Small job shops weld short seams on steel parts and moulds by hand, one part at a time. They want to teach a seam once, watch it on a camera, and leave the welding to a machine in a closed cell. The product is a laser welding station: a six-axis robot arm on its own stand, a welding head with a camera, and a separate cabinet for its equipment that two people can roll aside.

The arm's controller and pendant are supplied separately. The shop provides 230 V mains, cooling water and argon. The air is dusty, with some weld spatter. The laser must stop when a cover of its equipment is opened, and the arm as well when the cell door is.

The maker is a small machine builder. It has no heat-treatment furnace, and a run this short must carry any moulds it needs.

| Target | Value |
|---|---|
| Stations a year | 150 |
| Load at the tool flange | 5 kg, centred up to 100 mm ahead of the flange and 100 mm off its axis |
| Reach, swivel axis to wrist centre | at least 750 mm |
| Swivel | at least ±150° |
| Top speeds, axes 1 to 6 | 200, 200, 260, 380, 380, 510 °/s |
| Repeatability | ±0.1 mm |
| Weld spot | at most 1.2 mm |
| Nozzle to work | at least 35 mm |
| Existing tools' mount | four M5 on a 31.5 mm circle, 12 H7 bore, 5 H7 dowel hole at 15.75 mm |
| Stand's foot | within 400 x 400 mm |
| Cabinet, without lines | within 650 wide, 1,200 deep, 1,000 high |
| Station's mass | at most 300 kg |
| Cabinet's mains | 230 V, 5 kW |
| Stop functions | ISO 13849-1, PL d |
| Made parts | at most 1,800 dollars a station, moulds included |

## Design

## What 5 kg at full stretch asks for

I set the links first: the shoulder 100 ahead of the swivel axis, a lower arm of 370, and a forearm of 390 that is offset by 70. The wrist centre then reaches 100 + 370 + √(390² + 70²) = 866 mm. The flange stands 95 beyond it.

The hardest static case is the arm straight out, with the load 100 ahead of the flange and 100 off its axis, which is √(195² + 100²) = 219 from the bend axis. With estimated link masses of 6.3, 6, 4.5 and 2 kg, the shoulder holds (6.3 x 0.19 + 6 x 0.42 + 4.5 x 0.65 + 2 x 0.77 + 5 x 0.985) x 9.81 = 129 N m. Masses this low call for aluminium castings in the moving links.

## Where the laser, the stand and the motors go

| Choice | Alternative | Why it loses |
|---|---|---|
| Laser in the cabinet, light through a fibre | Laser on the arm | Pump chamber 2.4 kg, two mirrors 0.64 kg and bench 2.6 kg make 5.6 kg, over the payload |
| Stand anchored to the floor | Ballasted stand | The shoulder's 490 N m peak needs 490 / (9.81 x 0.2) = 250 kg on a 400 foot. Arm and stand weigh 97 kg, so ballast takes the station to about 400 kg |
| Twist motor at the forearm's root | Motor in the wrist, behind the flange | Its leads would have to flex through the bend axis's 240°. Its 0.6 kg would also move 0.18 m outward, which adds 0.6 x 9.81 x 0.18 = 1 N m at the elbow, the axis with the least to spare |
| Resonator above the power supply and cooler | All on one floor, in line | 565 for the two units and 600 for the bench make 1,165 before console and plugs |

The stand is a 200 square tube with a 6 wall between two plates. Four M12 anchors hold its 360 square foot.

## Six drives

The swivel's centre must stay open for the harness. Its motor therefore stands beside the axis and drives a hollow 40:1 reducer through 22 and 66 teeth, 120:1 in all. The shoulder and elbow motors sit on their axes. The wrist's three motors drive through belts, and the twist drive passes through the bend reducer on a shaft and turns the corner at a mitre pair.

| Axis | Motor | Ratio | Static need, N m | Rated / peak, N m |
|---|---|---|---|---|
| Swivel | 400 W | 120 | none | 122 / 366 |
| Shoulder | 600 W | 121 | 129 | 185 / 490 |
| Elbow | 200 W | 120 | 53 | 61 / 183 |
| Roll, with the one-sided forearm's own weight | 80 W | 80 | 13 | 15 / 45 |
| Bend | 80 W | 80 | 12 | 15 / 45 |
| Twist | 80 W | 50 | 4.9 | 7 / 21 |

The stretched arm has about 12 kg m² about the swivel. The peak torque gives 366 / 12 = 30 rad/s², so it reaches 200°/s in 0.12 s. The fastest motor is the elbow's, at 260 / 6 x 120 = 5,200 rpm.

The reducers' own output bearings carry the links, so the castings need no separate bearing seats at the main joints. From shoulder to twist, the peak torques exceed the reducers' nominal ratings. They are for starts and stops only, and the reducer makers must confirm them.

## A camera that looks down the beam

The camera looks straight down the nozzle. The laser comes in beside it, turns on a fold mirror, and joins the axis at a dichroic mirror. The operator then sees the spot where it will fall.

A 0.4 fibre with lenses of 30 and 80 gives a spot of 0.4 x 80 / 30 = 1.07 mm. At NA 0.22 the beam is 13.5 across, and the 20 mm fold mirror at 45° shows it 20 / √2 = 14.1. The 0.3 left a side needs a coating that is good up to the rim. The focus lies 39 below the nozzle. Three set screws tilt the fold mirror onto the camera's cross-hair. Dowels between bracket, plate and block keep the tool point when the head is refitted.

## Lines that may not kink

The armoured fibre must not bend tighter than R 150. It follows the conduit on the lower arm and arches over the wrist. At the cabinet it rises to about 830 + 22 + 150 = 1,002 before it runs level.

The motor harness goes up through the swivel reducer. The bend and twist motors' leads pass through the roll reducer in a plastic liner, and none crosses the bend axis. The base has three sockets of different shell sizes, so no plug fits another's socket.

## Making 150 a year

Seven plastic covers in moulds at, say, 5,000 dollars each would cost 7 x 5,000 / 150 = 233 dollars a station in the first year, an eighth of the budget. Powder printing needs no moulds.

| Pieces | Material | Process, and what it asks |
|---|---|---|
| Base | cast iron | Sand cast and milled; it doesn't move, so its mass costs no torque |
| Turret, lower arm, elbow, forearm, wrist | aluminium A356 | Sand cast with 1.5° draft on most walls and 2.5 of stock on milled faces; sent out for T6 |
| Gear and pinion | 42CrMo4 | Hobbed; teeth sent out for induction hardening |
| Arm's two caps, harness hood, motor and gear covers, junction box, cable guard | PA12 | Powder printed |
| Head's bracket, plate and block | aluminium 6061-T6 | Milled, the plate from a laser-cut blank; the plate's dowel holes and slots are cut in one set-up |
| Head's barrels and nozzle | aluminium 6061-T6 | Turned, with true lens seats |
| Stand, cabinet frame | S235 | Sawn or cut, welded |
| Cabinet skins | DC01, 1.52 thick | Laser cut and mostly folded; rivet, clinch or weld fasteners where a thread is needed |

Motors, reducers, optics, laser units, switchgear and castors are bought.

## Opening it without being hurt

A safety controller reads the stop button, the cell door and eight cover switches, each in two channels. The stop button and an open side panel, rear panel, door, hood or console cut the lamp supply through two contactors in series and close the shutter. The lamp supply's maker must confirm that its bleeder empties the capacitors before a hand can reach them. The stop button also stops the arm. The open cell door closes the shutter, blocks the pulses and stops the arm until it is reset from outside.

Screws alone don't guard a cover. Without its own switch, the rear panel could come off with the laser running, and the console, once its screws are out, could be opened with the switched door shut. The console's switch looks up at its top from the hood's fixed front, 82 behind the hinge pin, where the gap grows by 82 x π / 180 = 1.4 mm a degree.

## Building and servicing it

The stand is welded and anchored. The swivel reducer joins base and turret, then the arm grows outward link by link. The head is built separately in clean air. The cabinet's frame is welded before the power supply and the cooler slide in from the side.

Roll-belt tension is checked through a hatch. The gland bridge stays fixed while the laser's hood comes off behind it, so the lines stay in place.

## Check against the brief

| Target | Verdict |
|---|---|
| 150 a year | Not shown: no hard moulds, but the castings' patterns and the shop's hours must be worked out |
| 5 kg load | Met for static rated torque; the closest is the elbow, 53 of 61 N m. Peaks to be tested |
| Reach | Met, 866 mm for 750 |
| Swivel | Met for the bare arm, ±170°. With the fibre on, the controller limits it; to be tested. The cabinet, 260 beside the axis and 830 high, bars the stretched arm at 725, and must stand farther off, on longer lines, if that arm is to swivel fully |
| Speeds | To be tested, with motors at up to 5,200 rpm |
| Repeatability | To be tested. Play in the swivel's gears alone can move the wrist by 0.2 / 49.5 / 40 x 866 = 0.09 mm; the other axes' play must be added |
| Weld spot | To be tested: 1.07 mm by the focal lengths alone, and the lenses' errors add to it. At f/2.2 a plain collimator lens would blur it past 1.2, so an asphere must be specified |
| Nozzle to work | Met, 39 mm for 35 |
| Tool mount | Met: four M5 on 31.5, bore 12 H7, dowel hole 5 H7 at 15.75 |
| Stand's foot | Met, 360 square within 400 |
| Cabinet | Met within 650 x 1,200 x 1,000: 586 with the castors turned outward, 1,070 from console to parked fibre plug, about 890 over the glands |
| Rolling it aside | Not shown: with one castor off the floor, two of the others can bear 150 / 2 = 75 kg each, which their maker must confirm |
| Dust and spatter | To be tested. The cabinet has an inlet filter and the head a window; the wrist's plastic cover and lines may need metal shields |
| Mass | Met by estimate: arm 58, stand 39, head 2, cabinet 150, together 249 of 300 kg |
| Mains | To be tested: 4 kW at the lamp, with a supply of an assumed 90% efficiency, takes 4.4 kW; the pump's 0.4 and the controls' 0.1 make it 4.9. The 90% needs the supplier's word |
| PL d | To be tested. All eight covers of the laser's equipment have a switch; the switches are PL d and the safety controller PL e. Each stop function must still be calculated whole, with contactors, shutter and the arm's controller |
| Cost | Not costed. Printed covers, sand castings and folded sheet serve it, but quotes must be summed against the 1,800 dollars |

Two weak spots remain. The stop buffers suit teaching speed only: the stretched arm swivels with ½ x 12 x 3.5² = 73 J, and a buffer takes an estimated 11 J at most. The cabinet also stands within the arm's reach. Ordinary limits in the controller won't do, as the arm runs into a buffer at speed only once they have failed. The station may go out only with a controller whose safety-rated limits, to PL d, stop the arm short of both buffers and cabinet. As the controller is supplied separately, its maker must confirm these limits, and they must be set from stopping distances measured at full speed and load, before release.

design.py (build123d, millimetres) builds the pieces and their assembly, and ends with product, the parts list, where each made piece names the folder of its shop programs. Its other words: bodies: what moves as one, the first standing still; joins: how the copies of a body hold; joints: a tree, each at 0 in the pose drawn; stops: copies that meet at the end of a range; couples: gears, screws, belts and cables; cables: drawn only; order: each copy with the way it comes from, and how far; show: about six seconds of the product at work; stands: false if it is held, hung or bolted down; mounted: what a wall, door or bench holds; yearly: how many are made in a year; spec: the ratings, loads, sizes and flows of such a product; drives: what moves each axis; tools: tool points with their payload. Part 1 of 5:

FILE: design.py
"""Laser welding station: six-axis arm on a pedestal, welding head with camera, and the laser's cabinet."""
import math
from bisect import bisect
from functools import cache
from typing import NamedTuple

from build123d import *


# ---------------------------------------------------------------- axes and pose
PEDESTAL_H = 395
SHOULDER_H, SHOULDER_OUT = 330, 100
LOWER_ARM, ELBOW_OFFSET, FOREARM, WRIST = 370, 70, 390, 95
LEAN, BEND = 42, -112  # J2 back from upright, J5 up from straight; the forearm is square to the lower arm
TOOL_TILT = 90 + LEAN + BEND  # the flange looks this far ahead of straight down

# Link frames: x runs along the pitch axes, -y is ahead.
BASE = Pos(0, 0, PEDESTAL_H)
TURRET = BASE
ARM = TURRET * Pos(0, -SHOULDER_OUT, SHOULDER_H) * Rot(-LEAN, 0, 0)
ELBOW = ARM * Pos(0, 0, LOWER_ARM)
FORE = ELBOW * Pos(0, -FOREARM, ELBOW_OFFSET)  # origin: the wrist centre
HAND = FORE * Rot(-BEND - 90, 0, 0)  # -z runs out through the flange
TOOL = HAND * Pos(0, 0, -WRIST)

DRAFT = 1.5  # on all sand castings
STOCK = 2.5  # on their machined faces


# ---------------------------------------------------------------- sketches and features
def top(z, x=0, y=0):
    return Plane((x, y, z), (1, 0, 0), (0, 0, 1))


def under(z, x=0, y=0):
    return Plane((x, y, z), (1, 0, 0), (0, 0, -1))


def right(x, y=0, z=0):
    return Plane((x, y, z), (0, 1, 0), (1, 0, 0))


def left(x, y=0, z=0):
    return Plane((x, y, z), (0, -1, 0), (-1, 0, 0))


def front(y, x=0, z=0):
    return Plane((x, y, z), (1, 0, 0), (0, -1, 0))


def back(y, x=0, z=0):
    return Plane((x, y, z), (-1, 0, 0), (0, 1, 0))


def polar(r, angle):
    return r * math.cos(math.radians(angle)), r * math.sin(math.radians(angle))


def ring(pcd, count, start=0):
    return [polar(pcd / 2, start + 360 * k / count) for k in range(count)]


def grid(w, h, x=0, y=0):
    return [(x + i * w / 2, y + j * h / 2) for i, j in ((1, 1), (-1, 1), (-1, -1), (1, -1))]


def hull(*circles):
    """The outline stretched round circles (x, y, r), listed anticlockwise."""
    if len(circles) == 1:
        x, y, r = circles[0]
        return Face(Wire.make_circle(r, top(0, x, y)))
    ways = [math.atan2(b[1] - a[1], b[0] - a[0]) - math.acos((a[2] - b[2]) / math.dist(a[:2], b[:2])) for a, b in zip(circles, circles[1:] + circles[:1])]
    rim = lambda c, way: (c[0] + c[2] * math.cos(way), c[1] + c[2] * math.sin(way))
    edges = []
    for k, c in enumerate(circles):
        middle = ways[k - 1] + (ways[k] - ways[k - 1]) % math.tau / 2
        edges += [Edge.make_three_point_arc(rim(c, ways[k - 1]), rim(c, middle), rim(c, ways[k])), Edge.make_line(rim(c, ways[k]), rim(circles[(k + 1) % len(circles)], ways[k]))]
    return Face(Wire(edges))


def disc(d, x=0, y=0):
    return hull((x, y, d / 2))


def tile(w, h, r, x=0, y=0):
    """A rectangle with round corners."""
    return hull(*dict.fromkeys((*p, r) for p in grid(w - 2 * r, h - 2 * r, x, y)))


def polygon(*corners):
    """Corners (x, y), or (x, y, r) where they are rounded."""
    points, turns = [Vector(*c[:2]) for c in corners], []
    for k, (corner, p) in enumerate(zip(corners, points)):
        if len(corner) == 2:
            turns.append((p, None, p))
            continue
        a, b = (points[k - 1] - p).normalized(), (points[(k + 1) % len(points)] - p).normalized()
        r, half = corner[2], math.radians(a.get_angle(b)) / 2
        turns.append((p + a * r / math.tan(half), p + (a + b).normalized() * (r / math.sin(half) - r), p + b * r / math.tan(half)))
    edges = []
    for (start, middle, end), after in zip(turns, turns[1:] + turns[:1]):
        edges += [Edge.make_three_point_arc(start, middle, end)] if middle is not None else []
        edges += [Edge.make_line(end, after[0])] if (after[0] - end).length > 1e-6 else []
    return Face(Wire(edges))


def slot(length, d, x=0, y=0):
    return hull((x - length / 2, y, d / 2), (x + length / 2, y, d / 2))


def raised(plane, sketch, height, mode=Mode.ADD):
    """The sketch extruded out of the plane, or into it by a negative height."""
    extrude(plane * sketch, abs(height), dir=plane.z_dir * math.copysign(1, height), mode=mode)


def sunk(plane, sketch, depth):
    raised(plane, sketch, -depth, Mode.SUBTRACT)


def lathed(plane, *section):
    """A half section of corners (r, z), revolved about the plane's normal."""
    return Solid.revolve(plane.location * Rot(90, 0, 0) * polygon(*section), 360, Axis(plane.origin, plane.z_dir))


def turned(plane, *section, mode=Mode.ADD):
    revolve(plane.location * Rot(90, 0, 0) * polygon(*section), Axis(plane.origin, plane.z_dir), mode=mode)


def drafted(plane, sketch, height, edge=0, draft=DRAFT):
    """A body that tapers away from the plane, with its far edge rounded."""
    face, way = plane * sketch, plane.z_dir * math.copysign(1, height)
    face = face if face.normal_at().dot(way) > 0 else -face
    solid = Solid.extrude_taper(face, way * abs(height), draft) if draft else Solid.extrude(face, way * abs(height))
    return solid.fillet(edge, solid.faces().sort_by(Axis((0, 0, 0), way))[-1].edges()) if edge else solid


def lean(height):
    """What the draft takes off over a height."""
    return abs(height) * math.tan(math.radians(DRAFT))


def lofted(plane, rows, radii, parting=None, wall=0, count=12):
    """A smooth link along the plane's x through rows (x, y0, y1, z0, z1), with its edges at z0 and z1 rounded by radii, and draft from z = parting. With a wall: the room inside it."""
    steps = [b[0] - a[0] for a, b in zip(rows, rows[1:])]
    rates = [[(v - u) / h for u, v in zip(a, b)] for a, b, h in zip(rows, rows[1:], steps)]
    slopes = [rates[0], *([2 * p * q / (p + q) if p * q > 0 else 0 for p, q in zip(a, b)] for a, b in zip(rates, rates[1:])), rates[-1]]
    sections = []
    for i in range(count):
        x = rows[0][0] + sum(steps) * i / (count - 1)
        k = min(bisect([r[0] for r in rows], x) - 1, len(steps) - 1)
        t, h = (x - rows[k][0]) / steps[k], steps[k]
        row = [(1 + 2 * t) * (1 - t) ** 2 * a + t * (1 - t) ** 2 * h * p + t * t * (3 - 2 * t) * b + t * t * (t - 1) * h * q for a, b, p, q in zip(rows[k], rows[k + 1], slopes[k], slopes[k + 1])]
        y0, y1, z0, z1 = row[1] + wall, row[2] - wall, row[3] + wall, row[4] - wall
        mid = (z0 + z1) / 2 if parting is None else parting
        low, high = lean(mid - z0), lean(z1 - mid)
        outline = polygon((y0, mid), (y0 + low, z0, radii[0]), (y1 - low, z0, radii[0]), (y1, mid), (y1 - high, z1, radii[1]), (y0 + high, z1, radii[1]))
        sections.append(plane.location * right(x).location * outline.outer_wire())
    return Solid.make_loft(sections)


def blend(part, radius, where):
    """Fillets the edges of the part whose middle lies where the test says."""
    fillet([e for e in part.edges() if where(e.position_at(0.5))], radius)


# ---------------------------------------------------------------- machined features
PITCH = {3: 0.5, 4: 0.7, 5: 0.8, 6: 1, 8: 1.25, 10: 1.5, 12: 1.75}
CLEAR = {3: 3.4, 4: 4.5, 5: 5.5, 6: 6.6, 8: 9, 12: 14}
LEAD_IN = 0.5
PLAY = 0.03  # off each spigot, for a sliding fit in its H7 seat
PRESS, SLIP = -0.03, 0.02  # on the hole that holds a dowel, and on the hole or slot that goes over it
DOWEL_FLOAT = 0.5  # each way along a slot


class Pad(NamedTuple):
    """A milled floor: all that stands over the outline, up to the height, is cut away."""
    face: Plane
    outline: Face
    height: float = 8

    def cutters(self):
        return [Solid.extrude(self.face * self.outline, self.face.z_dir * self.height)]


class Seat(NamedTuple):
    """A bore with a flat floor; if it fits, H7 and with a lead-in."""
    face: Plane
    d: float
    depth: float
    fits: bool = True

    def cutters(self):
        r = self.d / 2
        return [lathed(self.face, (0, -self.depth), (r, -self.depth), *([(r, -LEAD_IN), (r + LEAD_IN, 0)] if self.fits else [(r, 0)]), (0, 0))]


class Holes(NamedTuple):
    """Holes that are drilled, reamed or tapped to the depth, and end in the drill's point; sink: a counterbore's diameter and depth; spare: how much deeper than the reamer the drill goes."""
    face: Plane
    at: list
    d: float
    depth: float
    kind: str = "drill"
    sink: tuple = ()
    fine: float = 0
    spare: float = 1

    @property
    def pitch(self):
        return self.fine or PITCH[self.d]

    @property
    def drill(self):
        """The drill's diameter and depth."""
        if self.kind == "tap":
            return round(self.d - self.pitch + 1e-3, 1), self.depth + 3 * self.pitch
        return (round(self.d - 0.2, 1), self.depth + self.spare) if self.kind == "ream" else (self.d, self.depth)

    def places(self, up=0):
        return [self.face.location * Pos(x, y, up) for x, y in self.at]

    def cutters(self):
        r, (core, deep) = self.d / 2, self.drill
        tip = [(0, -deep - 0.3 * core), (core / 2, -deep)] + ([(core / 2, -self.depth), (r, -self.depth)] if core < self.d else [])
        mouth = [(r, -self.sink[1]), (self.sink[0] / 2, -self.sink[1]), (self.sink[0] / 2, 0)] if self.sink else [(r, 0)]
        cutter = lathed(Plane.XY, *tip, *mouth, (0, 0))
        return [at * cutter for at in self.places()]

    def threads(self):
        return [thread(False, self.d, self.pitch, at, self.depth) for at in self.places()] if self.kind == "tap" else []


class DowelSlot(NamedTuple):
    """A milled slot for a dowel. It points toward the other dowel or the pilot, so it sets the angle and leaves their distance free."""
    face: Plane
    toward: tuple
    at: tuple
    d: float
    depth: float

    @property
    def place(self):
        angle = math.degrees(math.atan2(self.toward[1] - self.at[1], self.toward[0] - self.at[0]))
        return self.face.location * Pos(*self.at, -self.depth) * Rot(0, 0, angle)

    @property
    def floor(self):
        return self.place * slot(2 * DOWEL_FLOAT, self.d)

    def cutters(self):
        return [Solid.extrude(self.floor, self.face.z_dir * self.depth)]


def hole_and_slot(face, pair, d, depth):
    """What goes over a pair of dowels."""
    return [Holes(face, pair[:1], d + SLIP, depth, "ream"), DowelSlot(face, *pair, d + SLIP, depth)]


def zero_hole(face):
    """Each axis has a reamed hole on both of its links. A two-pin gauge goes in only at the axis's zero: lower arm upright, forearm level, flange down"""
    return Holes(face.offset(1), [(0, 0)], 4, 6, "ream", spare=0)


def thread(male, d, pitch, at, length):
    return {"male": male, "d": d, "pitch": pitch, "from": xyz(at), "to": xyz(at * Pos(0, 0, -length))}


def xyz(at, *point):
    return [round(v, 4) for v in (at * Pos(*point) if point else at).position]


def way(at, *direction):
    return [round(v, 6) for v in (at * Pos(*(direction or (0, 0, 1)))).position - at.position]


def machine(*features):
    for feature in features:
        add(feature.cutters(), mode=Mode.SUBTRACT, clean=False)


# ---------------------------------------------------------------- standard parts
HEADS = {"ISO4762": {3: (5.5, 3), 4: (7, 4), 5: (8.5, 5), 6: (10, 6), 8: (13, 8), 12: (18, 12)}, "ISO7380": {3: (5.7, 1.65), 4: (7.6, 2.2), 5: (9.5, 2.75)}, "TAPPING": {2.9: (5.5, 2.4)}}
KEYS = {"ISO4762": {3: 2.5, 4: 3, 5: 4, 6: 5, 8: 6, 12: 10}, "ISO7380": {3: 2, 4: 2.5, 5: 3}, "ISO4026": {3: 1.5, 4: 2, 5: 2.5}, "TAPPING": {2.9: 2}}
WASHERS = {12: (13, 24, 2.5)}


def hexagon(flats):
    return polygon(*ring(flats / math.cos(math.pi / 6), 6))


@cache
def make_screw(standard, d, length):
    r, tip, key = d / 2, min(0.12 * d, 0.6), KEYS[standard][d]
    wide, high = HEADS[standard][d] if standard in HEADS else (d, 0)
    head = {"ISO4762": [(wide / 2, 0), (wide / 2, 0.9 * high), (0.45 * wide, high)], "ISO7380": [(wide / 2, 0), (wide / 2, 0.15 * high), (0.38 * wide, 0.68 * high), (0.65 * key, high)],
            "TAPPING": [(wide / 2, 0), (wide / 2, 0.58 * high), (0.33 * wide, high)], "ISO4026": []}[standard]
    with BuildPart() as screw:
        turned(Plane.XY, (0, -length), (r - tip, -length), (r, tip - length), (r, 0), *head, (0, high))
        sunk(top(high), hexagon(key), 0.55 * high or key)
    return screw.part


@cache
def make_ring(bore, d, high):
    """A washer, shim, spacer or bearing ring."""
    with BuildPart() as washer:
        raised(Plane.XY, disc(d), high)
        raised(Plane.XY, disc(bore), high, Mode.SUBTRACT)
    return washer.part


@cache
def make_nut(d, flats, high):
    with BuildPart() as nut:
        raised(Plane.XY, hexagon(flats), high)
        raised(Plane.XY, disc(d), high, Mode.SUBTRACT)
    return nut.part


@cache
def make_pin(d, length):
    with BuildPart() as pin:
        turned(Plane.XY, (0, 0), (d / 2 - 0.5, 0), (d / 2, 0.5), (d / 2, length - 0.5), (d / 2 - 0.5, length), (0, length))
    return pin.part


@cache
def make_o_ring(d):
    """Cord 2, for a spigot of diameter d."""
    with BuildPart() as seal:
        Torus(d / 2 - GROOVE_DEPTH + 1, 1)
    return seal.part


@cache
def make_key(wide, length):
    """DIN 6885 A, along z, on its floor at x = 0."""
    with BuildPart() as key:
        raised(Plane((0, 0, 0), (0, 0, 1), (1, 0, 0)), slot(length - wide, wide), wide)
    return key.part


# ---------------------------------------------------------------- servo motors but for J2
class Servo(NamedTuple):
    """The flange lies on z = 0 and the shaft points up. Stator, brake and encoder follow each other downward."""
    watts: int
    side: float
    flange: float
    stator: float
    brake: float
    length: float
    spigot: float
    pcd: float
    screw: int
    screws: int
    shaft: float
    reach: float
    key: int  # 0: a flat
    grams: int

    @property
    def holes(self):
        return ring(self.pcd, self.screws, 45)

    @property
    def key_length(self):
        return self.reach * 2 // 3

    @property
    def key_place(self):
        return Pos(self.shaft / 2 - 0.6 * self.key, 0, self.reach - 2 - self.key_length / 2)

    @property
    def end_hole(self):
        return Holes(top(self.reach), [(0, 0)], self.key, 2.4 * self.key, "tap")

    @property
    def plug(self):
        """How wide the two sockets on its +y side are, and how far they stand out with their angled plugs on."""
        return (26, 22) if self.side > 100 else (14, 9) if self.side > 50 else (10, 6)

    @property
    def sockets(self):
        return [(0, self.side / 2 + self.plug[1], -z) for z in (self.flange + self.plug[0] / 2 + 4, (self.brake + self.length) / 2)]


J1_MOTOR = Servo(400, 60, 7, 78, 110, 135, 50, 70, 5, 4, 14, 30, 5, 1800)
J2_MOTOR = Servo(600, 110, 11, 66, 98, 128, 95, 130, 8, 4, 19, 40, 6, 5600)
J3_MOTOR = Servo(200, 60, 7, 48, 74, 94, 50, 70, 5, 4, 14, 30, 5, 1300)
WRIST_MOTOR = Servo(80, 40, 5, 46, 70, 88, 30, 46, 4, 2, 8, 25, 0, 600)
SPIGOT_H, SHOULDER, FLAT = 2.5, 3, 0.5
MOTOR_WINDOW = hull(*[(x, y, 5) for x, y in ((16.5, 16.5), (4, 23), (-4, 23), (-16.5, 16.5), (-16.5, -16.5), (16.5, -16.5))])  # its gable passes a wrist motor's plugs, so they are mated outside


def motor_body(m, start, end):
    """An octagon, fluted for the fixing screws' heads."""
    a, b = m.side / 2, m.side * 0.33
    raised(top(-end), polygon(*[(x, y, m.side / 20) for x, y in ((a, b), (b, a), (-b, a), (-a, b), (-a, -b), (-b, -a), (b, -a), (a, -b))]), end - start)
    for x, y in ring(m.pcd, 4, 45):
        raised(top(-end), disc(HEADS["ISO4762"][m.screw][0] + 1.5, x, y), end - start, Mode.SUBTRACT)


@cache
def make_stator(m):
    with BuildPart() as stator:
        motor_body(m, m.flange, m.stator)
        raised(top(-m.flange), tile(m.side, m.side, m.side / 14), m.flange)
        raised(Plane.XY, disc(m.spigot - PLAY), SPIGOT_H)
        raised(back(m.side / 2, 0, m.sockets[0][2]), tile(m.plug[0], m.plug[0], 2), m.plug[1])
        sunk(top(SPIGOT_H), disc(m.shaft + 3.1), m.length)
        sunk(top(-m.flange - 2), disc(m.side / 2 + 1), m.stator - m.flange - 6)
        for x, y in m.holes:
            sunk(Plane.XY, disc(CLEAR[m.screw], x, y), m.flange)
    return stator.part


@cache
def make_rotor(m):
    """Shaft with magnets, brake disc and code disc."""
    r = m.shaft / 2
    with BuildPart() as rotor:
        turned(Plane.XY, (0, -m.brake - 8), (r + 1.5, -m.brake - 8), (r + 1.5, SHOULDER), (r, SHOULDER), (r, m.reach - 0.5), (r - 0.5, m.reach), (0, m.reach))
        raised(top(-m.flange - 2.1), disc(m.side / 2), m.flange + 6.2 - m.stator)
        raised(top(-m.stator - 5), disc(m.side * 0.6), -3)
        raised(top(-m.brake - 6), disc(m.side / 2), -2)
        if m.key:
            add(m.key_place * make_key(m.key, m.key_length), mode=Mode.SUBTRACT)
            machine(m.end_hole)
        else:
            sunk(top(m.reach), tile(4, 10, 0.5, r - FLAT + 2), m.reach - 8)
    return rotor.part


@cache
def make_brake(m):
    with BuildPart() as brake:
        motor_body(m, m.stator, m.brake)
        sunk(top(-m.stator), disc(m.shaft + 4), m.length)
        sunk(top(-m.stator - 4.7), disc(m.side * 0.6 + 2), 3.6)
    return brake.part


@cache
def make_encoder(m):
    with BuildPart() as encoder:
        motor_body(m, m.brake, m.length)
        turned(top(-m.length), (m.side * 0.42, 0), (m.side * 0.7, 0), (m.side * 0.7, m.side * 0.2), mode=Mode.SUBTRACT)
        raised(back(m.side / 2 - 3, 0, m.sockets[1][2]), tile(m.plug[0], m.plug[0] * 0.7, 2), m.plug[1] + 3)
        sunk(top(-m.brake), disc(m.side / 2 + 4), 12)
    return encoder.part


# ---------------------------------------------------------------- reducers but for their flanges
class Reducer(NamedTuple):
    """The case's flange lies on z = 0, its spigot reaches down and the output looks up."""
    name: str
    ratio: int
    flange: float
    thick: float
    pcd: float
    screw: int
    screws: int
    body: float
    length: float
    case_top: float
    out: float
    out_top: float
    out_pcd: float
    out_screw: int
    out_screws: int
    sleeve: float
    hollow: float
    grams: int

    @property
    def holes(self):
        return ring(self.pcd, self.screws, 180 / self.screws)

    @property
    def out_holes(self):
        return Holes(top(self.out_top), ring(self.out_pcd, self.out_screws, 180 / self.out_screws), self.out_screw, 2 * self.out_screw + 2, "tap")


J1_GEAR = Reducer("hollow cycloidal reducer 40:1, 400 N m", 40, 196, 12, 180, 8, 8, 160, 6, 49, 140, 57, 110, 8, 8, 66, 36, 9300)
J2_GEAR = Reducer("cycloidal reducer 121:1, 245 N m", 121, 126, 10, 114, 5, 12, 100, 36, 10, 94, 22, 70, 8, 8, 32, 20, 3200)
J3_GEAR = Reducer("strain wave reducer size 25, 120:1, 87 N m", 120, 107, 11, 96, 5, 8, 82, 20, 11, 78, 30, 60, 6, 8, 24, 14, 1500)
WRIST_GEAR = Reducer("hollow strain wave reducer size 17, 80:1, 29 N m", 80, 86, 12, 77, 4, 8, 66, 16, 12, 62, 19, 50, 4, 8, 24, 14, 850)
ROLL_GEAR = WRIST_GEAR._replace(name=WRIST_GEAR.name + ", bore 19", hollow=19)
J6_GEAR = Reducer("strain wave reducer size 14, 50:1, 7 N m, with input shaft", 50, 68, 8, 60, 3, 8, 50, 22, 8, 48, 14, 41, 3, 6, 8, 0, 420)
GROOVE_DEPTH, GROOVE_W, GROOVE_AT = 1.6, 2.7, 3.2
SEALED, BELTED = (J1_GEAR, J2_GEAR, J3_GEAR), (ROLL_GEAR, WRIST_GEAR)
GEAR_SEAT = Holes(under(-13), ring(55, 6), 4, 10, "tap")  # on the J1 input, for the centre gear
PULLEY_AT, PULLEY_W, SLEEVE_END = 18.5, 10, 29  # on the input of the J4 and J5 units
J6_SHAFT = 66


@cache
def make_case(g):
    """Flange, ring gear and the outer race of the output bearing."""
    b, bore, race = g.body / 2 - PLAY / 2, g.body / 2 - 5, g.out / 2 + 0.1
    groove = [(b, -GROOVE_AT - GROOVE_W / 2), (b - GROOVE_DEPTH, -GROOVE_AT - GROOVE_W / 2), (b - GROOVE_DEPTH, -GROOVE_AT + GROOVE_W / 2), (b, -GROOVE_AT + GROOVE_W / 2)] if g in SEALED else []
    drum = [(b, g.thick), (b, g.case_top)] if g.case_top > g.thick else []
    hub = g.sleeve / 2 + 0.05
    with BuildPart() as case:
        turned(Plane.XY, (hub, -g.length), (b - 0.5, -g.length), (b, 0.5 - g.length), *groove, (b, 0), (g.flange / 2, 0), (g.flange / 2, g.thick), *drum,
               (race, g.case_top), (race, g.case_top - 2), (race + 2, g.case_top - 4), (race, g.case_top - 6), (race, 1), (min(bore, race - 1), 1), (min(bore, race - 1), 3 - g.length), (hub, 3 - g.length))
        if not g.hollow:
            turned(Plane.XY, (hub, -g.length), (11, -g.length), (11, -g.length - 20), (hub, -g.length - 20))  # the input shaft's bearings
        for x, y in g.holes:
            raised(Plane.XY, disc(CLEAR[g.screw], x, y), g.thick, Mode.SUBTRACT)
    return case.part


def cam_of(g):
    """Radius, bottom and top of the wave generator or the eccentrics."""
    return 0.28 * g.body, 4 - g.length, max(-2, g.case_top - 22)


@cache
def make_output(g):
    """Output flange and inner race, with the flexspline's cup or the cycloidal discs."""
    r, cup = g.out / 2 - PLAY / 2, min(g.body / 2 - 5, g.out / 2 - 0.9) - 0.1
    cam, low, high = cam_of(g)
    inner = [(g.hollow / 2, g.out_top), (g.hollow / 2, high + 3)] if g.hollow else [(0, g.out_top), (0, high + 3)]
    with BuildPart() as output:
        turned(Plane.XY, (cam + 0.1, low), (cup, low), (cup, 1.1), (r, 1.1), (r, g.case_top - 5.9), (r + 1.95, g.case_top - 4), (r, g.case_top - 2.1), (r, g.out_top - 0.5), (r - 0.5, g.out_top), *inner, (cam + 0.1, high + 3))
        machine(g.out_holes)
    return output.part


@cache
def make_input(g, m=None, seat=0):
    """The wave generator or crank with its sleeve; m, seat: the motor that it is keyed to, and how far below the flange that motor stands."""
    cam, low, high = cam_of(g)
    r = g.sleeve / 2
    end = {J1_GEAR: -GEAR_SEAT.face.origin.Z, ROLL_GEAR: SLEEVE_END, WRIST_GEAR: SLEEVE_END, J6_GEAR: J6_SHAFT}.get(g, g.length + 3)
    with BuildPart() as sleeve:
        turned(Plane.XY, (0, -end), (r - 0.4, -end), (r, 0.4 - end), (r, low), (cam, low), (cam, high), (0, high))
        raised(top(low - 0.9), disc(g.sleeve + 4), 1)  # its two thrust bearings
        raised(top(high - 1), disc(g.sleeve), 3.9)
        if m:
            tip = m.reach - seat
            sunk(top(tip), disc(m.shaft + PLAY), m.reach)
            sunk(top(tip), tile(m.shaft / 2 + 0.45 * m.key, m.key, 0.2, m.shaft / 4 + 0.225 * m.key), m.reach)
            raised(top(tip), disc(CLEAR[m.key]), 20, Mode.SUBTRACT)
        elif g.hollow:
            sunk(top(high + 3), disc(g.hollow), high + 3 + end)
        if g is J1_GEAR:
            raised(top(-end), disc(GEAR_BORE - PLAY), -3)
            sunk(top(0), disc(g.hollow), 20)
            machine(GEAR_SEAT)
        if g is WRIST_GEAR:
            sunk(under(-end), disc(BEARING[1]), BEARING[2])
        if g in (*BELTED, J6_GEAR):  # the pulley or mitre gear seats on the flat's end
            raised(top(-end), tile(4, 12, 0.5, r - FLAT + 2), SLEEVE_END - PULLEY_AT if g in BELTED else MITRE_BACK + J6_FACE + J6_SHAFT, Mode.SUBTRACT)
    return sleeve.part


BORE_CAP_H = 4


@cache
def make_bore_cap(g):  # shuts the grease in behind the shaft screw
    r = g.hollow / 2 + 0.1
    with BuildPart() as cap:
        turned(Plane.XY, (r - 1.5, 0), (r - 0.5, 0), (r, 0.5), (r, BORE_CAP_H), (0, BORE_CAP_H), (0, BORE_CAP_H - 1.5), (r - 1.5, BORE_CAP_H - 1.5))
    return cap.part


# ---------------------------------------------------------------- belts and gears
BEARING = (8, 16, 5)  # 688
BELT_PITCH, PULLEY_TEETH, BELT_W = 3, 36, 6
PULLEY_R = PULLEY_TEETH * BELT_PITCH / math.tau - 0.38
MODULE, PINION_TEETH, GEAR_TEETH, BACKLASH, GEAR_BORE = 1.5, 22, 66, 0.1, 44
MITRE_TEETH, MITRE_BACK, MITRE_SCREW = 20, 20, 16  # module 1; from the cone's apex to the hub's end and to the set screw


def pulley_hole(bore):
    return Holes(right(PULLEY_R, 0, PULLEY_W / 2), [(0, 0)], 3, PULLEY_R - bore / 2 + 0.5, "tap")


def d_bore(d):
    """For a shaft with a flat, which drives the hub even if its set screw comes loose."""
    return disc(d + PLAY) & polygon(*grid(2 * d, 2 * d, PLAY / 2 - FLAT - d / 2))


@cache
def make_pulley(bore):
    """It has one flange. A belt's two pulleys have theirs on opposite sides, so that it slides on from the side."""
    with BuildPart() as pulley:
        raised(Plane.XY, disc(2 * PULLEY_R), PULLEY_W)
        with PolarLocations(PULLEY_R - 0.3, PULLEY_TEETH, 180 / PULLEY_TEETH):
            Cylinder(0.9, 2 * PULLEY_W, mode=Mode.SUBTRACT)
        raised(Plane.XY, disc(2 * PULLEY_R + 4), 1.5)
        raised(Plane.XY, d_bore(bore), PULLEY_W, Mode.SUBTRACT)
        raised(right(0, 0, PULLEY_W / 2), disc(3), 2 * PULLEY_R, Mode.SUBTRACT)
    return pulley.part


@cache
def make_belt(centres):
    """From a pulley at the origin to one along +x; its teeth are left off."""
    with BuildPart() as belt:
        raised(top(2), slot(centres, 2 * PULLEY_R + 2.4, centres / 2), BELT_W)
        raised(top(2), slot(centres, 2 * PULLEY_R + 0.02, centres / 2), BELT_W, Mode.SUBTRACT)
    return belt.part


def flank(module, teeth, backlash, count):
    """Radius and half angle along an involute tooth of 20 degrees, from root to tip."""
    pitch = module * teeth / 2
    base, root, tip = pitch * math.cos(math.radians(20)), pitch - 1.25 * module, pitch + module
    involute = lambda r: math.tan(a := math.acos(min(base / r, 1))) - a
    half = lambda r: math.degrees((math.pi * module / 2 - backlash) / (2 * pitch) + involute(pitch) - involute(r))
    start = max(base, root)
    radii = [start + (tip - start) * (k / (count - 1)) ** 1.5 for k in range(count)]
    return [(r, half(r)) for r in ([root] if root < base else []) + radii]


def gear_outline(teeth):
    side, edges = flank(MODULE, teeth, BACKLASH, 6), []
    straight = len(side) - 6
    for k in range(teeth):
        at = 360 * k / teeth
        rise, fall = ([polar(r, at + sign * a) for r, a in side] for sign in (-1, 1))
        edges += [Edge.make_line(*rise[:2]), Edge.make_line(*fall[:2])] * straight
        edges += [Edge.make_spline([Vector(p) for p in points[straight:]]) for points in (rise, fall)]
        edges += [Edge.make_three_point_arc(rise[-1], polar(side[-1][0], at), fall[-1]), Edge.make_three_point_arc(fall[0], polar(side[0][0], at + 180 / teeth), polar(side[0][0], at + 360 / teeth - side[0][1]))]
    return Face(Wire.combine(edges)[0])


MITRE_HOLE = Holes(right(8, 0, -MITRE_SCREW), [(0, 0)], 3, 4.5, "tap")


@cache
def make_mitre_gear():
    """The cone's apex is the origin and the hub lies below it."""
    cone, inner = MITRE_TEETH / math.sqrt(2), 0.72
    side = flank(1, 2 * cone, 0.12, 4)
    points = [(r, sign * a) for sign, run in ((-1, side), (1, side[::-1])) for r, a in run]
    points = [(cone - 1.6, points[0][1]), *points, (cone - 1.6, points[-1][1])]
    on_back = lambda r, a: Vector(r * math.cos(math.radians(a)) / math.sqrt(2), r * math.sin(math.radians(a)), (r * math.cos(math.radians(a)) - 2 * cone) / math.sqrt(2))
    heel = [on_back(r, a) for r, a in points]
    tooth = Solid.make_loft([Wire.make_polygon([p * f for p in heel]) for f in (1, inner)], ruled=True)
    root = on_back(cone - 1.25, 0)
    with BuildPart() as gear:
        turned(Plane.XY, (0, -MITRE_BACK), (8, -MITRE_BACK), (8, root.Z - 1.5), (root.X, root.Z - 0.4), (root.X, root.Z), (root.X * 0.7, root.Z * 0.7), (0, root.Z * 0.7))
        sunk(Plane.XY, d_bore(BEARING[0]), MITRE_BACK)
        with PolarLocations(0, MITRE_TEETH):
            add(tooth)
        raised(right(0, 0, -MITRE_SCREW), disc(3), 9, Mode.SUBTRACT)
    return gear.part


# ---------------------------------------------------------------- pedestal
FLOOR_PLATE, FLOOR_T, ANCHOR_PITCH = 360, 12.7, 310
COLUMN, COLUMN_WALL, COLUMN_R = 200, 6, 12
TOP_PLATE, TOP_T = (280, 290), 18.6
FOOT_PITCH = 216
COLUMN_H = PEDESTAL_H - FLOOR_T - TOP_T
TOP_HOLES = Holes(top(TOP_T), grid(FOOT_PITCH, FOOT_PITCH), 12, TOP_T + 4, "tap")
FOOT_DOWEL, FOOT_DOWELS_AT = (8, 20), [(112, 84), (-112, -84)]  # they put the arm back where it was taught
TOP_DOWELS = Holes(top(TOP_T), FOOT_DOWELS_AT, FOOT_DOWEL[0] + PRESS, TOP_T + 1, "ream")
EDGE_HOLE = Holes(front(-TOP_PLATE[1] / 2, 62, TOP_T / 2), [(0, 0)], 6, 12, "tap")  # for the welding bench's earth lead


def make_floor_plate():
    with BuildPart() as plate:
        raised(Plane.XY, tile(FLOOR_PLATE, FLOOR_PLATE, 4), FLOOR_T)
        with GridLocations(ANCHOR_PITCH, ANCHOR_PITCH, 2, 2):
            Hole(CLEAR[12] / 2)
        Hole(20)  # vents the column
    return plate.part


def make_column():
    with BuildPart() as column:
        raised(Plane.XY, tile(COLUMN, COLUMN, COLUMN_R), COLUMN_H)
        raised(Plane.XY, tile(COLUMN - 2 * COLUMN_WALL, COLUMN - 2 * COLUMN_WALL, COLUMN_R - COLUMN_WALL), COLUMN_H, Mode.SUBTRACT)
    return column.part


def make_top_plate():
    with BuildPart() as plate:
        raised(Plane.XY, tile(*TOP_PLATE, 4), TOP_T)
        machine(TOP_HOLES, TOP_DOWELS, EDGE_HOLE)
    return plate.part


@cache
def make_anchor():
    """A floor anchor; its length in the concrete is left off."""
    return make_pin(12, 38)


# ---------------------------------------------------------------- base
FOOT, FOOT_H, BASE_PARTING = 252, 17, 4
DRUM_R, DRUM_H, DRUM_WALL = 121.5, 181.5, 7
TURRET_FACE = 183
DECK = TURRET_FACE - J1_GEAR.out_top  # the J1 carrier stands on it
DECK_UNDER = DECK - 14
BOX, BOX_Y, BOX_H, BOX_WALL = (240, 92), 192, 138, 6  # the connector box
BOX_BACK, NECK_H = BOX_Y + BOX[1] / 2 - 5, 114
LUG_X, LUG_W, STOP_R = -11, 21, 133
STOP_AT = polar(STOP_R, 90 + math.degrees(math.asin(LUG_X / STOP_R)))
BUFFER_D, BUFFER_H, BUFFER_STUD, STOP_H = 22, 22, (10, 13), 156
FOOT_HOLES, FOOT_SEAT = Holes(under(0), grid(FOOT_PITCH, FOOT_PITCH), CLEAR[12], FOOT_H + 3), FOOT_H - 2
DRAIN_HOLES = Holes(top(DECK + 3 + STOCK), ring(186, 4, 45), 6.6, 30)  # under the reducer
DECK_HOLES = Holes(top(DECK), [(x, -y) for x, y in J1_GEAR.out_holes.at], CLEAR[8], 18)
LID_HOLES = Holes(top(BOX_H), grid(BOX[0] - 24, BOX[1] - 26, 0, BOX_Y - 1), 4, 9, "tap")
SOCKET_PLATE, SOCKET_Z = (190, 104), 70
SOCKET_HOLES = Holes(back(BOX_BACK, 0, SOCKET_Z), [(x, y) for x in (-86, 0, 86) for y in (-44, 44)], 4, 14, "tap")
BUFFER_TAP = (BUFFER_STUD[0], BUFFER_STUD[1] + 2, "tap")
STOP_HOLE = Holes(top(STOP_H), [STOP_AT], *BUFFER_TAP)
FOOT_DOWELS = hole_and_slot(under(0), [(x, -y) for x, y in FOOT_DOWELS_AT], FOOT_DOWEL[0], 9)
BASE_ZEROS = [zero_hole(right(DRUM_R - 4, 0, 140))]
BASE_CUTS = [
    *[Pad(under(0, x, y), tile(72, 72, 10), 4) for x, y in grid(FOOT - 62, FOOT - 62)],
    Pad(under(DECK_UNDER), disc(132), 5),
    Pad(top(DRUM_H), disc(2 * DRUM_R + 4), 5),
    Pad(top(DECK + 3), disc(160), 5), Seat(top(DECK + 3), J1_GEAR.out, 3), DECK_HOLES,
    *[Pad(top(FOOT_SEAT, x, y), disc(27), 6) for x, y in FOOT_HOLES.at], FOOT_HOLES, *FOOT_DOWELS,
    Pad(top(BOX_H, 0, BOX_Y + 4), tile(BOX[0] + 12, BOX[1] + 7, 10), 5), LID_HOLES,
    Pad(top(STOP_H, *STOP_AT), tile(30, 36, 10, 0, 3.5), 5), STOP_HOLE,
    Pad(back(BOX_BACK, 0, SOCKET_Z), tile(BOX[0] + 10, BOX_H + 14, 10), 9), Pad(back(BOX_BACK - 14, 0, SOCKET_Z), tile(152, 70, 11), 14), SOCKET_HOLES,
]


@cache
def base_skin():
    with BuildPart() as skin:
        add(drafted(top(BASE_PARTING), tile(FOOT, FOOT, 22), FOOT_H - BASE_PARTING, 3))
        for x, y in grid(FOOT - 63, FOOT - 63):
            add(drafted(top(BASE_PARTING, x, y), tile(62, 62, 21.5), -BASE_PARTING - STOCK))
        turned(Plane.XY, (0, FOOT_H - 1), (DRUM_R + 4, FOOT_H - 1), (DRUM_R + 4, FOOT_H), (DRUM_R, FOOT_H, 4), (DRUM_R - 5.5, DRUM_H + STOCK), (0, DRUM_H + STOCK))
        add(drafted(top(BASE_PARTING), tile(130, 90, 10, 0, 125), NECK_H - BASE_PARTING, 5))
        add(drafted(top(BASE_PARTING), tile(*BOX, 14, 0, BOX_Y), BOX_H - BASE_PARTING + STOCK))
        add(drafted(top(NECK_H - 2), tile(22, 34, 8, STOP_AT[0], STOP_AT[1] - 4), STOP_H + STOCK - NECK_H + 2))  # carries the swivel's buffer
        add(drafted(top(NECK_H - 2), tile(18, 20, 3, STOP_AT[0], STOP_AT[1] + 10), BOX_H - NECK_H))
    return skin.part


@cache
def base_room():
    """The core: under the deck, through the neck and up through the connector box."""
    inside = DRUM_R - DRUM_WALL
    with BuildPart() as room:
        turned(Plane.XY, (0, -14), (inside, -14), (inside + 0.5, BASE_PARTING), (inside - 3, DECK - 5, 8), (84, DECK - 5, 6), (70, DECK_UNDER - STOCK, 6), (27, DECK_UNDER - STOCK), (26, DECK + 12), (0, DECK + 12))
        add(drafted(top(BASE_PARTING + 8), tile(114, 100, 14, 0, 130), NECK_H - BASE_PARTING - 15, 10))
        add(drafted(top(BASE_PARTING + BOX_WALL), tile(BOX[0] - 2 * BOX_WALL, BOX[1] - 2 * BOX_WALL - 6, 28, 0, BOX_Y - 3), BOX_H + 10))
    return room.part


def reducer_well():
    inside = DRUM_R - DRUM_WALL
    return lathed(Plane.XY, (0, DECK + 3 + STOCK), (inside - 8, DECK + 3 + STOCK, 6), (inside - 6, DRUM_H + 10), (0, DRUM_H + 10))


@cache
def base_casting():
    with BuildPart() as casting:
        add(base_skin())
        add([base_room(), reducer_well()], mode=Mode.SUBTRACT)
    return casting.part


def make_base():
    with BuildPart() as base:
        add(base_casting())
        machine(DRAIN_HOLES, *BASE_CUTS, *BASE_ZEROS)
    return base.part


# ---------------------------------------------------------------- turret
TURRET_PARTING, TURRET_TOP, CASE_TOP, MOTOR_PAD = 203, 208, 219, 226
CHEEK_LEFT, CHEEK_RIGHT, CHEEK_HALF = -53, -6, 63
CENTRES = MODULE * (PINION_TEETH + GEAR_TEETH) / 2
GEAR_W, PINION_W = 12, 15
PINION_L = J1_MOTOR.reach - SHOULDER + 0.3
TUBE_D = 34
HOOD, HOOD_AT, HOOD_H = (52, 107), (5, 31.5), 44
J2_BUFFER_R, LUG_END = 95, 165
J1_CASE_HOLES = Holes(under(TURRET_FACE), J1_GEAR.holes, 8, 15, "tap")
J1_MOTOR_HOLES = Holes(top(MOTOR_PAD, CENTRES), J1_MOTOR.holes, 5, 16, "tap")
J2_CASE_HOLES = Holes(left(CHEEK_LEFT, -SHOULDER_OUT, SHOULDER_H), J2_GEAR.holes, 5, 12, "tap")
J2_MOTOR_HOLES = Holes(right(CHEEK_RIGHT, -SHOULDER_OUT, SHOULDER_H), J2_MOTOR.holes, 8, 17, "tap")
HOOD_HOLES = Holes(top(CASE_TOP), [(-13, 77), (23, 77), (23, -14)], 4, 9.5, "tap")
BRANCH, BRANCH_AT = (26, 18, 34), (3, 55)  # where the harness divides
BRANCH_HOLE = Holes(top(CASE_TOP), [(BRANCH_AT[0], BRANCH_AT[1] + 15)], 4, 9.5, "tap")
EYE_HOLE = Holes(top(TURRET_TOP + 4), [(92, -56)], 8, 16, "tap")
SLING_HOLES = Holes(top(TURRET_TOP + 1), [(-73, 77), (73, 77), (-106, 0)], 6.6, 46)  # for the transport lock
J1_GREASE = Holes(top(CASE_TOP), [(28, -41)], 6, 11, "tap")
J2_GREASE = Holes(top(SHOULDER_H + CHEEK_HALF - 1), [(-12.5, -SHOULDER_OUT)], 6, 17, "tap")
J2_VENT = Holes(J2_GREASE.face, [(J2_GREASE.at[0][0], 20 - SHOULDER_OUT)], 5, 19, "tap")  # opened while greasing; J1 vents by the hood's front screw
CREST = Pad(top(SHOULDER_H + CHEEK_HALF - 1, -30, -SHOULDER_OUT), tile(66, 104, 10), 6)
TURRET_ZEROS = [zero_hole(right(123, 0, 199)), zero_hole(back(CHEEK_HALF - SHOULDER_OUT + 1.2, -24, SHOULDER_H))]
POST_AT, POST_D, POST_TOP = (-84, -42), 30, 256  # the boss under the shoulder's hub
TURRET_CUTS = [
    Pad(under(TURRET_FACE), disc(237), 19), Seat(under(TURRET_FACE), J1_GEAR.body, 6.5), J1_CASE_HOLES,
    Pad(under(CASE_TOP - 8), hull((0, 0, 54), (CENTRES - 7, 0, 19)), 28),
    Pad(top(CASE_TOP), tile(HOOD[0] + 1, HOOD[1] + 1, 8.5, *HOOD_AT), 10), Pad(top(CASE_TOP, *J1_GREASE.at[0]), disc(15), 10),
    Seat(top(CASE_TOP), TUBE_D + 6, 2.1, False), Seat(top(CASE_TOP - 2.1), TUBE_D + 0.2, 7, False), HOOD_HOLES, BRANCH_HOLE, J1_GREASE,
    Pad(top(MOTOR_PAD, CENTRES), tile(76, 76, 10), 5), Seat(top(MOTOR_PAD, CENTRES), J1_MOTOR.spigot, 5.5), Seat(top(MOTOR_PAD - 5.5, CENTRES), 41, 25.3, False), J1_MOTOR_HOLES,
    Pad(top(TURRET_TOP + 4, *EYE_HOLE.at[0]), disc(30), 5),
    CREST, J2_GREASE, J2_VENT,
    Pad(left(CHEEK_LEFT, -SHOULDER_OUT, SHOULDER_H), tile(142, 138, 12), 8), Seat(J2_CASE_HOLES.face, J2_GEAR.body, J2_GEAR.length + 0.5), J2_CASE_HOLES,
    Seat(J2_CASE_HOLES.face.offset(-J2_GEAR.length - 0.5), J2_MOTOR.spigot, 11, False),  # in line with the reducer's seat
    Pad(right(CHEEK_RIGHT, -SHOULDER_OUT, SHOULDER_H), tile(142, 138, 12), 8), Seat(J2_MOTOR_HOLES.face, J2_MOTOR.spigot, 2 * LEAD_IN), J2_MOTOR_HOLES,
]

@cache
def turret_skin():
    crest, ahead, behind = SHOULDER_H + CHEEK_HALF + 1, -SHOULDER_OUT - CHEEK_HALF, -SHOULDER_OUT + CHEEK_HALF
    slope = lean(crest - TURRET_PARTING) * 0.75
    with BuildPart() as cheek:
        raised(right(-70), polygon((ahead - slope, TURRET_PARTING), (behind + slope, TURRET_PARTING), (behind, crest, 24), (ahead, crest, 24)), 80)
        raised(front(20), polygon((CHEEK_LEFT - 1.6 - slope, TURRET_PARTING), (CHEEK_RIGHT + 1.6 + slope, TURRET_PARTING), (CHEEK_RIGHT + 1.6, crest + 1), (CHEEK_LEFT - 1.6, crest + 1)), 200, Mode.INTERSECT)
        blend(cheek, 4, lambda p: p.Z > TURRET_PARTING + 1 and abs(p.X - (CHEEK_LEFT + CHEEK_RIGHT) / 2) > 20)
    with BuildPart() as skin:
        turned(Plane.XY, (0, TURRET_FACE - STOCK), (115.7, TURRET_FACE - STOCK), (116, 192), (122.5, 192, 2), (123, TURRET_PARTING), (122.5, TURRET_TOP, 3), (0, TURRET_TOP + 2))
        add(cheek.part)
        add(Solid.make_loft([(top(z) * tile(w, 60 + reach, 7, CHEEK_LEFT + 6, reach / 2 - 30)).outer_wire() for z, w, reach in ((TURRET_PARTING, 27, 26), (SHOULDER_H - BUFFER_D / 2 - 4, 21, 3))], ruled=True))  # buttress, and the shoulder's rear stop
        add(Solid.make_loft([(top(z) * tile(reach, thick, 3, reach / 2 - 16, -78)).outer_wire() for z, reach, thick in ((TURRET_PARTING, 90, 14), (262, 12, 10))], ruled=True))  # gusset under the motor
        add(drafted(top(TURRET_PARTING), hull((0, 0, 63), (CENTRES, 0, 30), (24, 78, 12), (-14, 78, 12)), CASE_TOP + STOCK - TURRET_PARTING, 2))  # gear case
        add(drafted(top(TURRET_PARTING), tile(68, 68, 8, CENTRES), MOTOR_PAD + STOCK - TURRET_PARTING))
        add(drafted(top(TURRET_PARTING, *EYE_HOLE.at[0]), disc(24), TURRET_TOP + 4 + STOCK - TURRET_PARTING))
        turned(top(TURRET_PARTING, *POST_AT), (0, 0), (POST_D / 2 + 6, 0), (POST_D / 2 + 6, 6.5), (POST_D / 2, 8, 4), (POST_D / 2 - 2, POST_TOP - TURRET_PARTING, 3), (0, POST_TOP - TURRET_PARTING))
        add(drafted(top(TURRET_PARTING), tile(LUG_W, 26, 4, LUG_X, -STOP_R), LUG_END - TURRET_PARTING, 2))  # the swivel's stop lug
        add(drafted(top(TURRET_PARTING), tile(LUG_W, 26, 4, LUG_X, -STOP_R), 8, 2))
    return skin.part


@cache
def turret_casting():
    with BuildPart() as casting:
        add(turret_skin())
        add(drafted(top(TURRET_FACE - 4), hull((0, 0, 50), (CENTRES - 7, 0, 15)), TURRET_PARTING - TURRET_FACE + 3.5, 4, 3), mode=Mode.SUBTRACT)
    return casting.part


def make_turret():
    with BuildPart() as turret:
        add(turret_casting())
        machine(SLING_HOLES, *TURRET_CUTS, EYE_HOLE, *TURRET_ZEROS)
    return turret.part


GEAR_HOLES = Holes(top(GEAR_W), GEAR_SEAT.at, CLEAR[4], GEAR_W + 1, sink=(8, 4.5))


def make_centre_gear():
    with BuildPart() as gear:
        raised(Plane.XY, gear_outline(GEAR_TEETH), GEAR_W)
        turned(Plane.XY, (0, 0), (GEAR_BORE / 2 + LEAD_IN, 0), (GEAR_BORE / 2, LEAD_IN), (GEAR_BORE / 2, GEAR_W), (0, GEAR_W), mode=Mode.SUBTRACT)
        machine(GEAR_HOLES)
    return gear.part


KEYWAY_TO, PINION_HUB = J1_MOTOR.shaft / 2 + 2.3, 26


def make_pinion():
    r = J1_MOTOR.shaft / 2 + PLAY / 2
    with BuildPart() as pinion:
        raised(Plane.XY, disc(PINION_HUB), PINION_L)
        raised(top(PINION_L - PINION_W), gear_outline(PINION_TEETH), PINION_W)
        turned(Plane.XY, (0, 0), (r + LEAD_IN, 0), (r, LEAD_IN), (r, PINION_L), (0, PINION_L), mode=Mode.SUBTRACT)
        raised(Plane.XY, polygon(*grid(KEYWAY_TO, J1_MOTOR.key, KEYWAY_TO / 2)), PINION_L, Mode.SUBTRACT)
    return pinion.part


TUBE_L = CASE_TOP - DECK + 8
TUBE_SECTION = [(14.5, -TUBE_L), (TUBE_D / 2 - 1, -TUBE_L), (TUBE_D / 2, 1 - TUBE_L), (TUBE_D / 2, -2), (TUBE_D / 2 + 2.8, -2), (TUBE_D / 2 + 2.8, 0), (15.5, 0), (14.5, -1)]


def make_cable_tube():  # keeps the harness off the turning sleeve, and the grease off the harness
    with BuildPart() as tube:
        turned(Plane.XY, *TUBE_SECTION)
    return tube.part


LIP_SEAL_W = 7


def make_lip_seal():  # DIN 3760; in the centre gear, with its lip on the cable tube
    r, lip = GEAR_BORE / 2 + 0.1, TUBE_D / 2 - 0.2
    with BuildPart() as seal:
        turned(Plane.XY, (lip + 0.6, 0), (r, 0), (r, LIP_SEAL_W - 0.5), (r - 0.5, LIP_SEAL_W), (r - 1.5, LIP_SEAL_W), (r - 1.5, 1.5), (lip + 1.8, 1.5), (lip + 1.8, 6), (lip + 0.8, 6), (lip, 5), (lip + 0.6, 3))
    return seal.part


# ---------------------------------------------------------------- lower arm
ARM_PARTING, ARM_WALL = -125, 6
HUB_IN, HUB_OUT, HUB_R = CHEEK_LEFT - J2_GEAR.out_top + 3, -136, 63
ELBOW_LEFT = -88
TOP_IN, TOP_OUT, TOP_R = ELBOW_LEFT - J3_GEAR.out_top + 3, -154, 58
HUB_FLOOR, TOP_FLOOR = HUB_IN - 15, TOP_IN - 12
ARM_PLANE = Plane((0, 0, 0), (0, 0, 1), (1, 0, 0))
ARM_ROWS = [(12, -58, 58, -134, -76), (60, -56, 56, -137, -75), (110, -51, 51, -148, -78), (170, -46, 46, -158, -94), (230, -45, 45, -160, -109), (300, -49, 49, -156, -117), (360, -53, 53, -152, -118)]
CLAMP_Z, CLAMP_X = (135, 285), -166
J3_BUFFER_R, J3_BUFFER_ANGLE = 72, 20
J2_BOSS, J2_PAD_R, J2_PAD_X = 38, 28, -95  # the shoulder buffer's boss, and the pad inside the arm that ties it to the hub's web
HUB_HOLES = Holes(left(HUB_FLOOR), J2_GEAR.out_holes.at, CLEAR[8], 14)
TOP_HUB_HOLES = Holes(left(TOP_FLOOR, 0, LOWER_ARM), J3_GEAR.out_holes.at, CLEAR[6], 11)
HUB_CAP_HOLES = Holes(left(HUB_OUT), ring(103, 3, 30), 4, 8, "tap")
TOP_CAP_HOLES = Holes(left(TOP_OUT, 0, LOWER_ARM), ring(94, 3, 90), 4, 8, "tap")
CLAMP_HOLES = [Holes(left(CLAMP_X, 0, z), [(-20, 0), (20, 0)], 6, 13, "tap") for z in CLAMP_Z]
J2_BUFFER_HOLE = Holes(right(HUB_IN + 8), [(0, J2_BUFFER_R)], *BUFFER_TAP)
J3_BUFFER_HOLE = Holes(right(TOP_IN + 1, 0, LOWER_ARM), [polar(J3_BUFFER_R, -90 - J3_BUFFER_ANGLE)], *BUFFER_TAP)
ARM_COVER, ARM_COVER_X = (68, 96), -162  # between the clamps, over the hole that the core is raked out by
ARM_COVER_HOLES = Holes(left(ARM_COVER_X, 0, sum(CLAMP_Z) / 2), grid(ARM_COVER[0] - 14, ARM_COVER[1] - 36), 4, 12, "tap")
ARM_ZEROS = [zero_hole(back(HUB_R - 2.5, HUB_IN - 8)), zero_hole(back(TOP_R - 0.2, TOP_IN - 6, LOWER_ARM))]
ARM_CUTS = [
    Pad(right(HUB_IN), disc(2 * HUB_R + 4), 12), Seat(right(HUB_IN), J2_GEAR.out, 3), Pad(J2_BUFFER_HOLE.face, disc(J2_BOSS + 2, *J2_BUFFER_HOLE.at[0]), 5), J2_BUFFER_HOLE,
    Pad(right(TOP_IN, 0, LOWER_ARM), disc(2 * TOP_R + 2), 5), Seat(right(TOP_IN, 0, LOWER_ARM), J3_GEAR.out, 3),
    Pad(J3_BUFFER_HOLE.face, disc(26, *J3_BUFFER_HOLE.at[0]), 5), J3_BUFFER_HOLE,
    Pad(left(HUB_OUT), disc(114), 6), Pad(left(HUB_FLOOR), disc(88), 5), HUB_HOLES, HUB_CAP_HOLES,
    Pad(left(TOP_OUT, 0, LOWER_ARM), disc(105), 6), Pad(left(TOP_FLOOR, 0, LOWER_ARM), disc(76), 5), TOP_HUB_HOLES, TOP_CAP_HOLES,
    *[Pad(h.face, tile(72, 42, 10), 5) for h in CLAMP_HOLES], *CLAMP_HOLES,
    Pad(ARM_COVER_HOLES.face, tile(ARM_COVER[0] + 12, ARM_COVER[1] + 12, 12), 5), Pad(ARM_COVER_HOLES.face.offset(-14), tile(36, 64, 12), 14), ARM_COVER_HOLES,
]


def hub(z, r, inner, outer, band=0):
    """band: the width of a rim at its inner face that is stepped down."""
    side = lambda x, less=0: (r - lean(x - ARM_PARTING) - 0.2 - less, x)
    rim = [side(inner - band), side(inner - band + 1.5, 1.2), side(inner + STOCK, 1.2)] if band else [side(inner + STOCK)]
    return lathed(right(0, 0, z), (0, outer - STOCK), (r - lean(ARM_PARTING - outer) - 0.2, outer - STOCK, 6), (r, ARM_PARTING), *rim, (0, inner + STOCK))


@cache
def arm_skin():
    with BuildPart() as skin:
        add(lofted(ARM_PLANE, ARM_ROWS, (8, 6), ARM_PARTING))
        add([hub(0, HUB_R, HUB_IN, HUB_OUT, 15), hub(LOWER_ARM, TOP_R, TOP_IN, TOP_OUT)])
        for z in CLAMP_Z:
            add(drafted(left(-135, 0, z), tile(62, 32, 8), -135 - CLAMP_X + STOCK))
        add(drafted(ARM_COVER_HOLES.face.offset(-16), tile(ARM_COVER[0] + 3, ARM_COVER[1] + 3, 12), 16 + STOCK))
        add(drafted(right(J2_PAD_X), disc(J2_BOSS, *J2_BUFFER_HOLE.at[0]), HUB_IN + 8 - J2_PAD_X + STOCK))
        blend(skin, 4, lambda p: J2_PAD_X < p.X < HUB_IN and math.hypot(p.Y, p.Z - J2_BUFFER_R) < J2_BOSS / 2)
        add(drafted(right(ARM_PARTING, 0, LOWER_ARM), disc(24, *J3_BUFFER_HOLE.at[0]), TOP_IN + 1 - ARM_PARTING + STOCK))
    return skin.part


@cache
def arm_room():
    with BuildPart() as room:
        add(lofted(ARM_PLANE, ARM_ROWS, (5, 5), wall=ARM_WALL + 0.5))
        add(drafted(right(HUB_IN), hull((0, J2_PAD_R, J2_PAD_R), (0, J2_BUFFER_R, J2_PAD_R)), J2_PAD_X - HUB_IN, 4), mode=Mode.SUBTRACT)
        for z, r, floor, outer in ((0, HUB_R, HUB_FLOOR, HUB_OUT), (LOWER_ARM, TOP_R, TOP_FLOOR, TOP_OUT)):
            turned(right(0, 0, z), (0, floor - STOCK), (r - 8, floor - STOCK), (r - 6, -60), (0, -60), mode=Mode.SUBTRACT)  # the web that the screws go through
            turned(right(0, 0, z), (0, outer - 10), (r - 2, outer - 10), (r - 3, outer + 13), (0, outer + 13), mode=Mode.SUBTRACT)  # the rim for the cap
            turned(right(0, 0, z), (0, outer - 12), (r - 16, outer - 12), (r - 17, floor - STOCK), (11, floor - STOCK), (10, floor + 26), (0, floor + 26))
        for z in CLAMP_Z:
            add(drafted(left(-170, 0, z), tile(58, 20, 8), -22, 3), mode=Mode.SUBTRACT)
        add(drafted(J3_BUFFER_HOLE.face.offset(4), disc(23, *J3_BUFFER_HOLE.at[0]), -29, 3), mode=Mode.SUBTRACT)
    return room.part


@cache
def arm_casting():
    with BuildPart() as casting:
        add(arm_skin())
        add(arm_room(), mode=Mode.SUBTRACT)
    return casting.part


def make_lower_arm():
    with BuildPart() as arm:
        add(arm_casting())
        machine(*ARM_CUTS, *ARM_ZEROS)
    return arm.part


# ---------------------------------------------------------------- elbow
ELBOW_PARTING, ELBOW_RIGHT, BARREL_R, ELBOW_WALL = -40, 11, 61, 6
ROOT_BACK, ROOT_FRONT = 216, 152  # the forearm's root, behind the wrist centre
ROLL_FACE = ROOT_BACK - FOREARM - 2 + WRIST_GEAR.out_top  # y of the J4 unit's flange
ROLL_T = 12
ELBOW_FRONT = ROLL_FACE + ROLL_T
J3_SEAT = -57
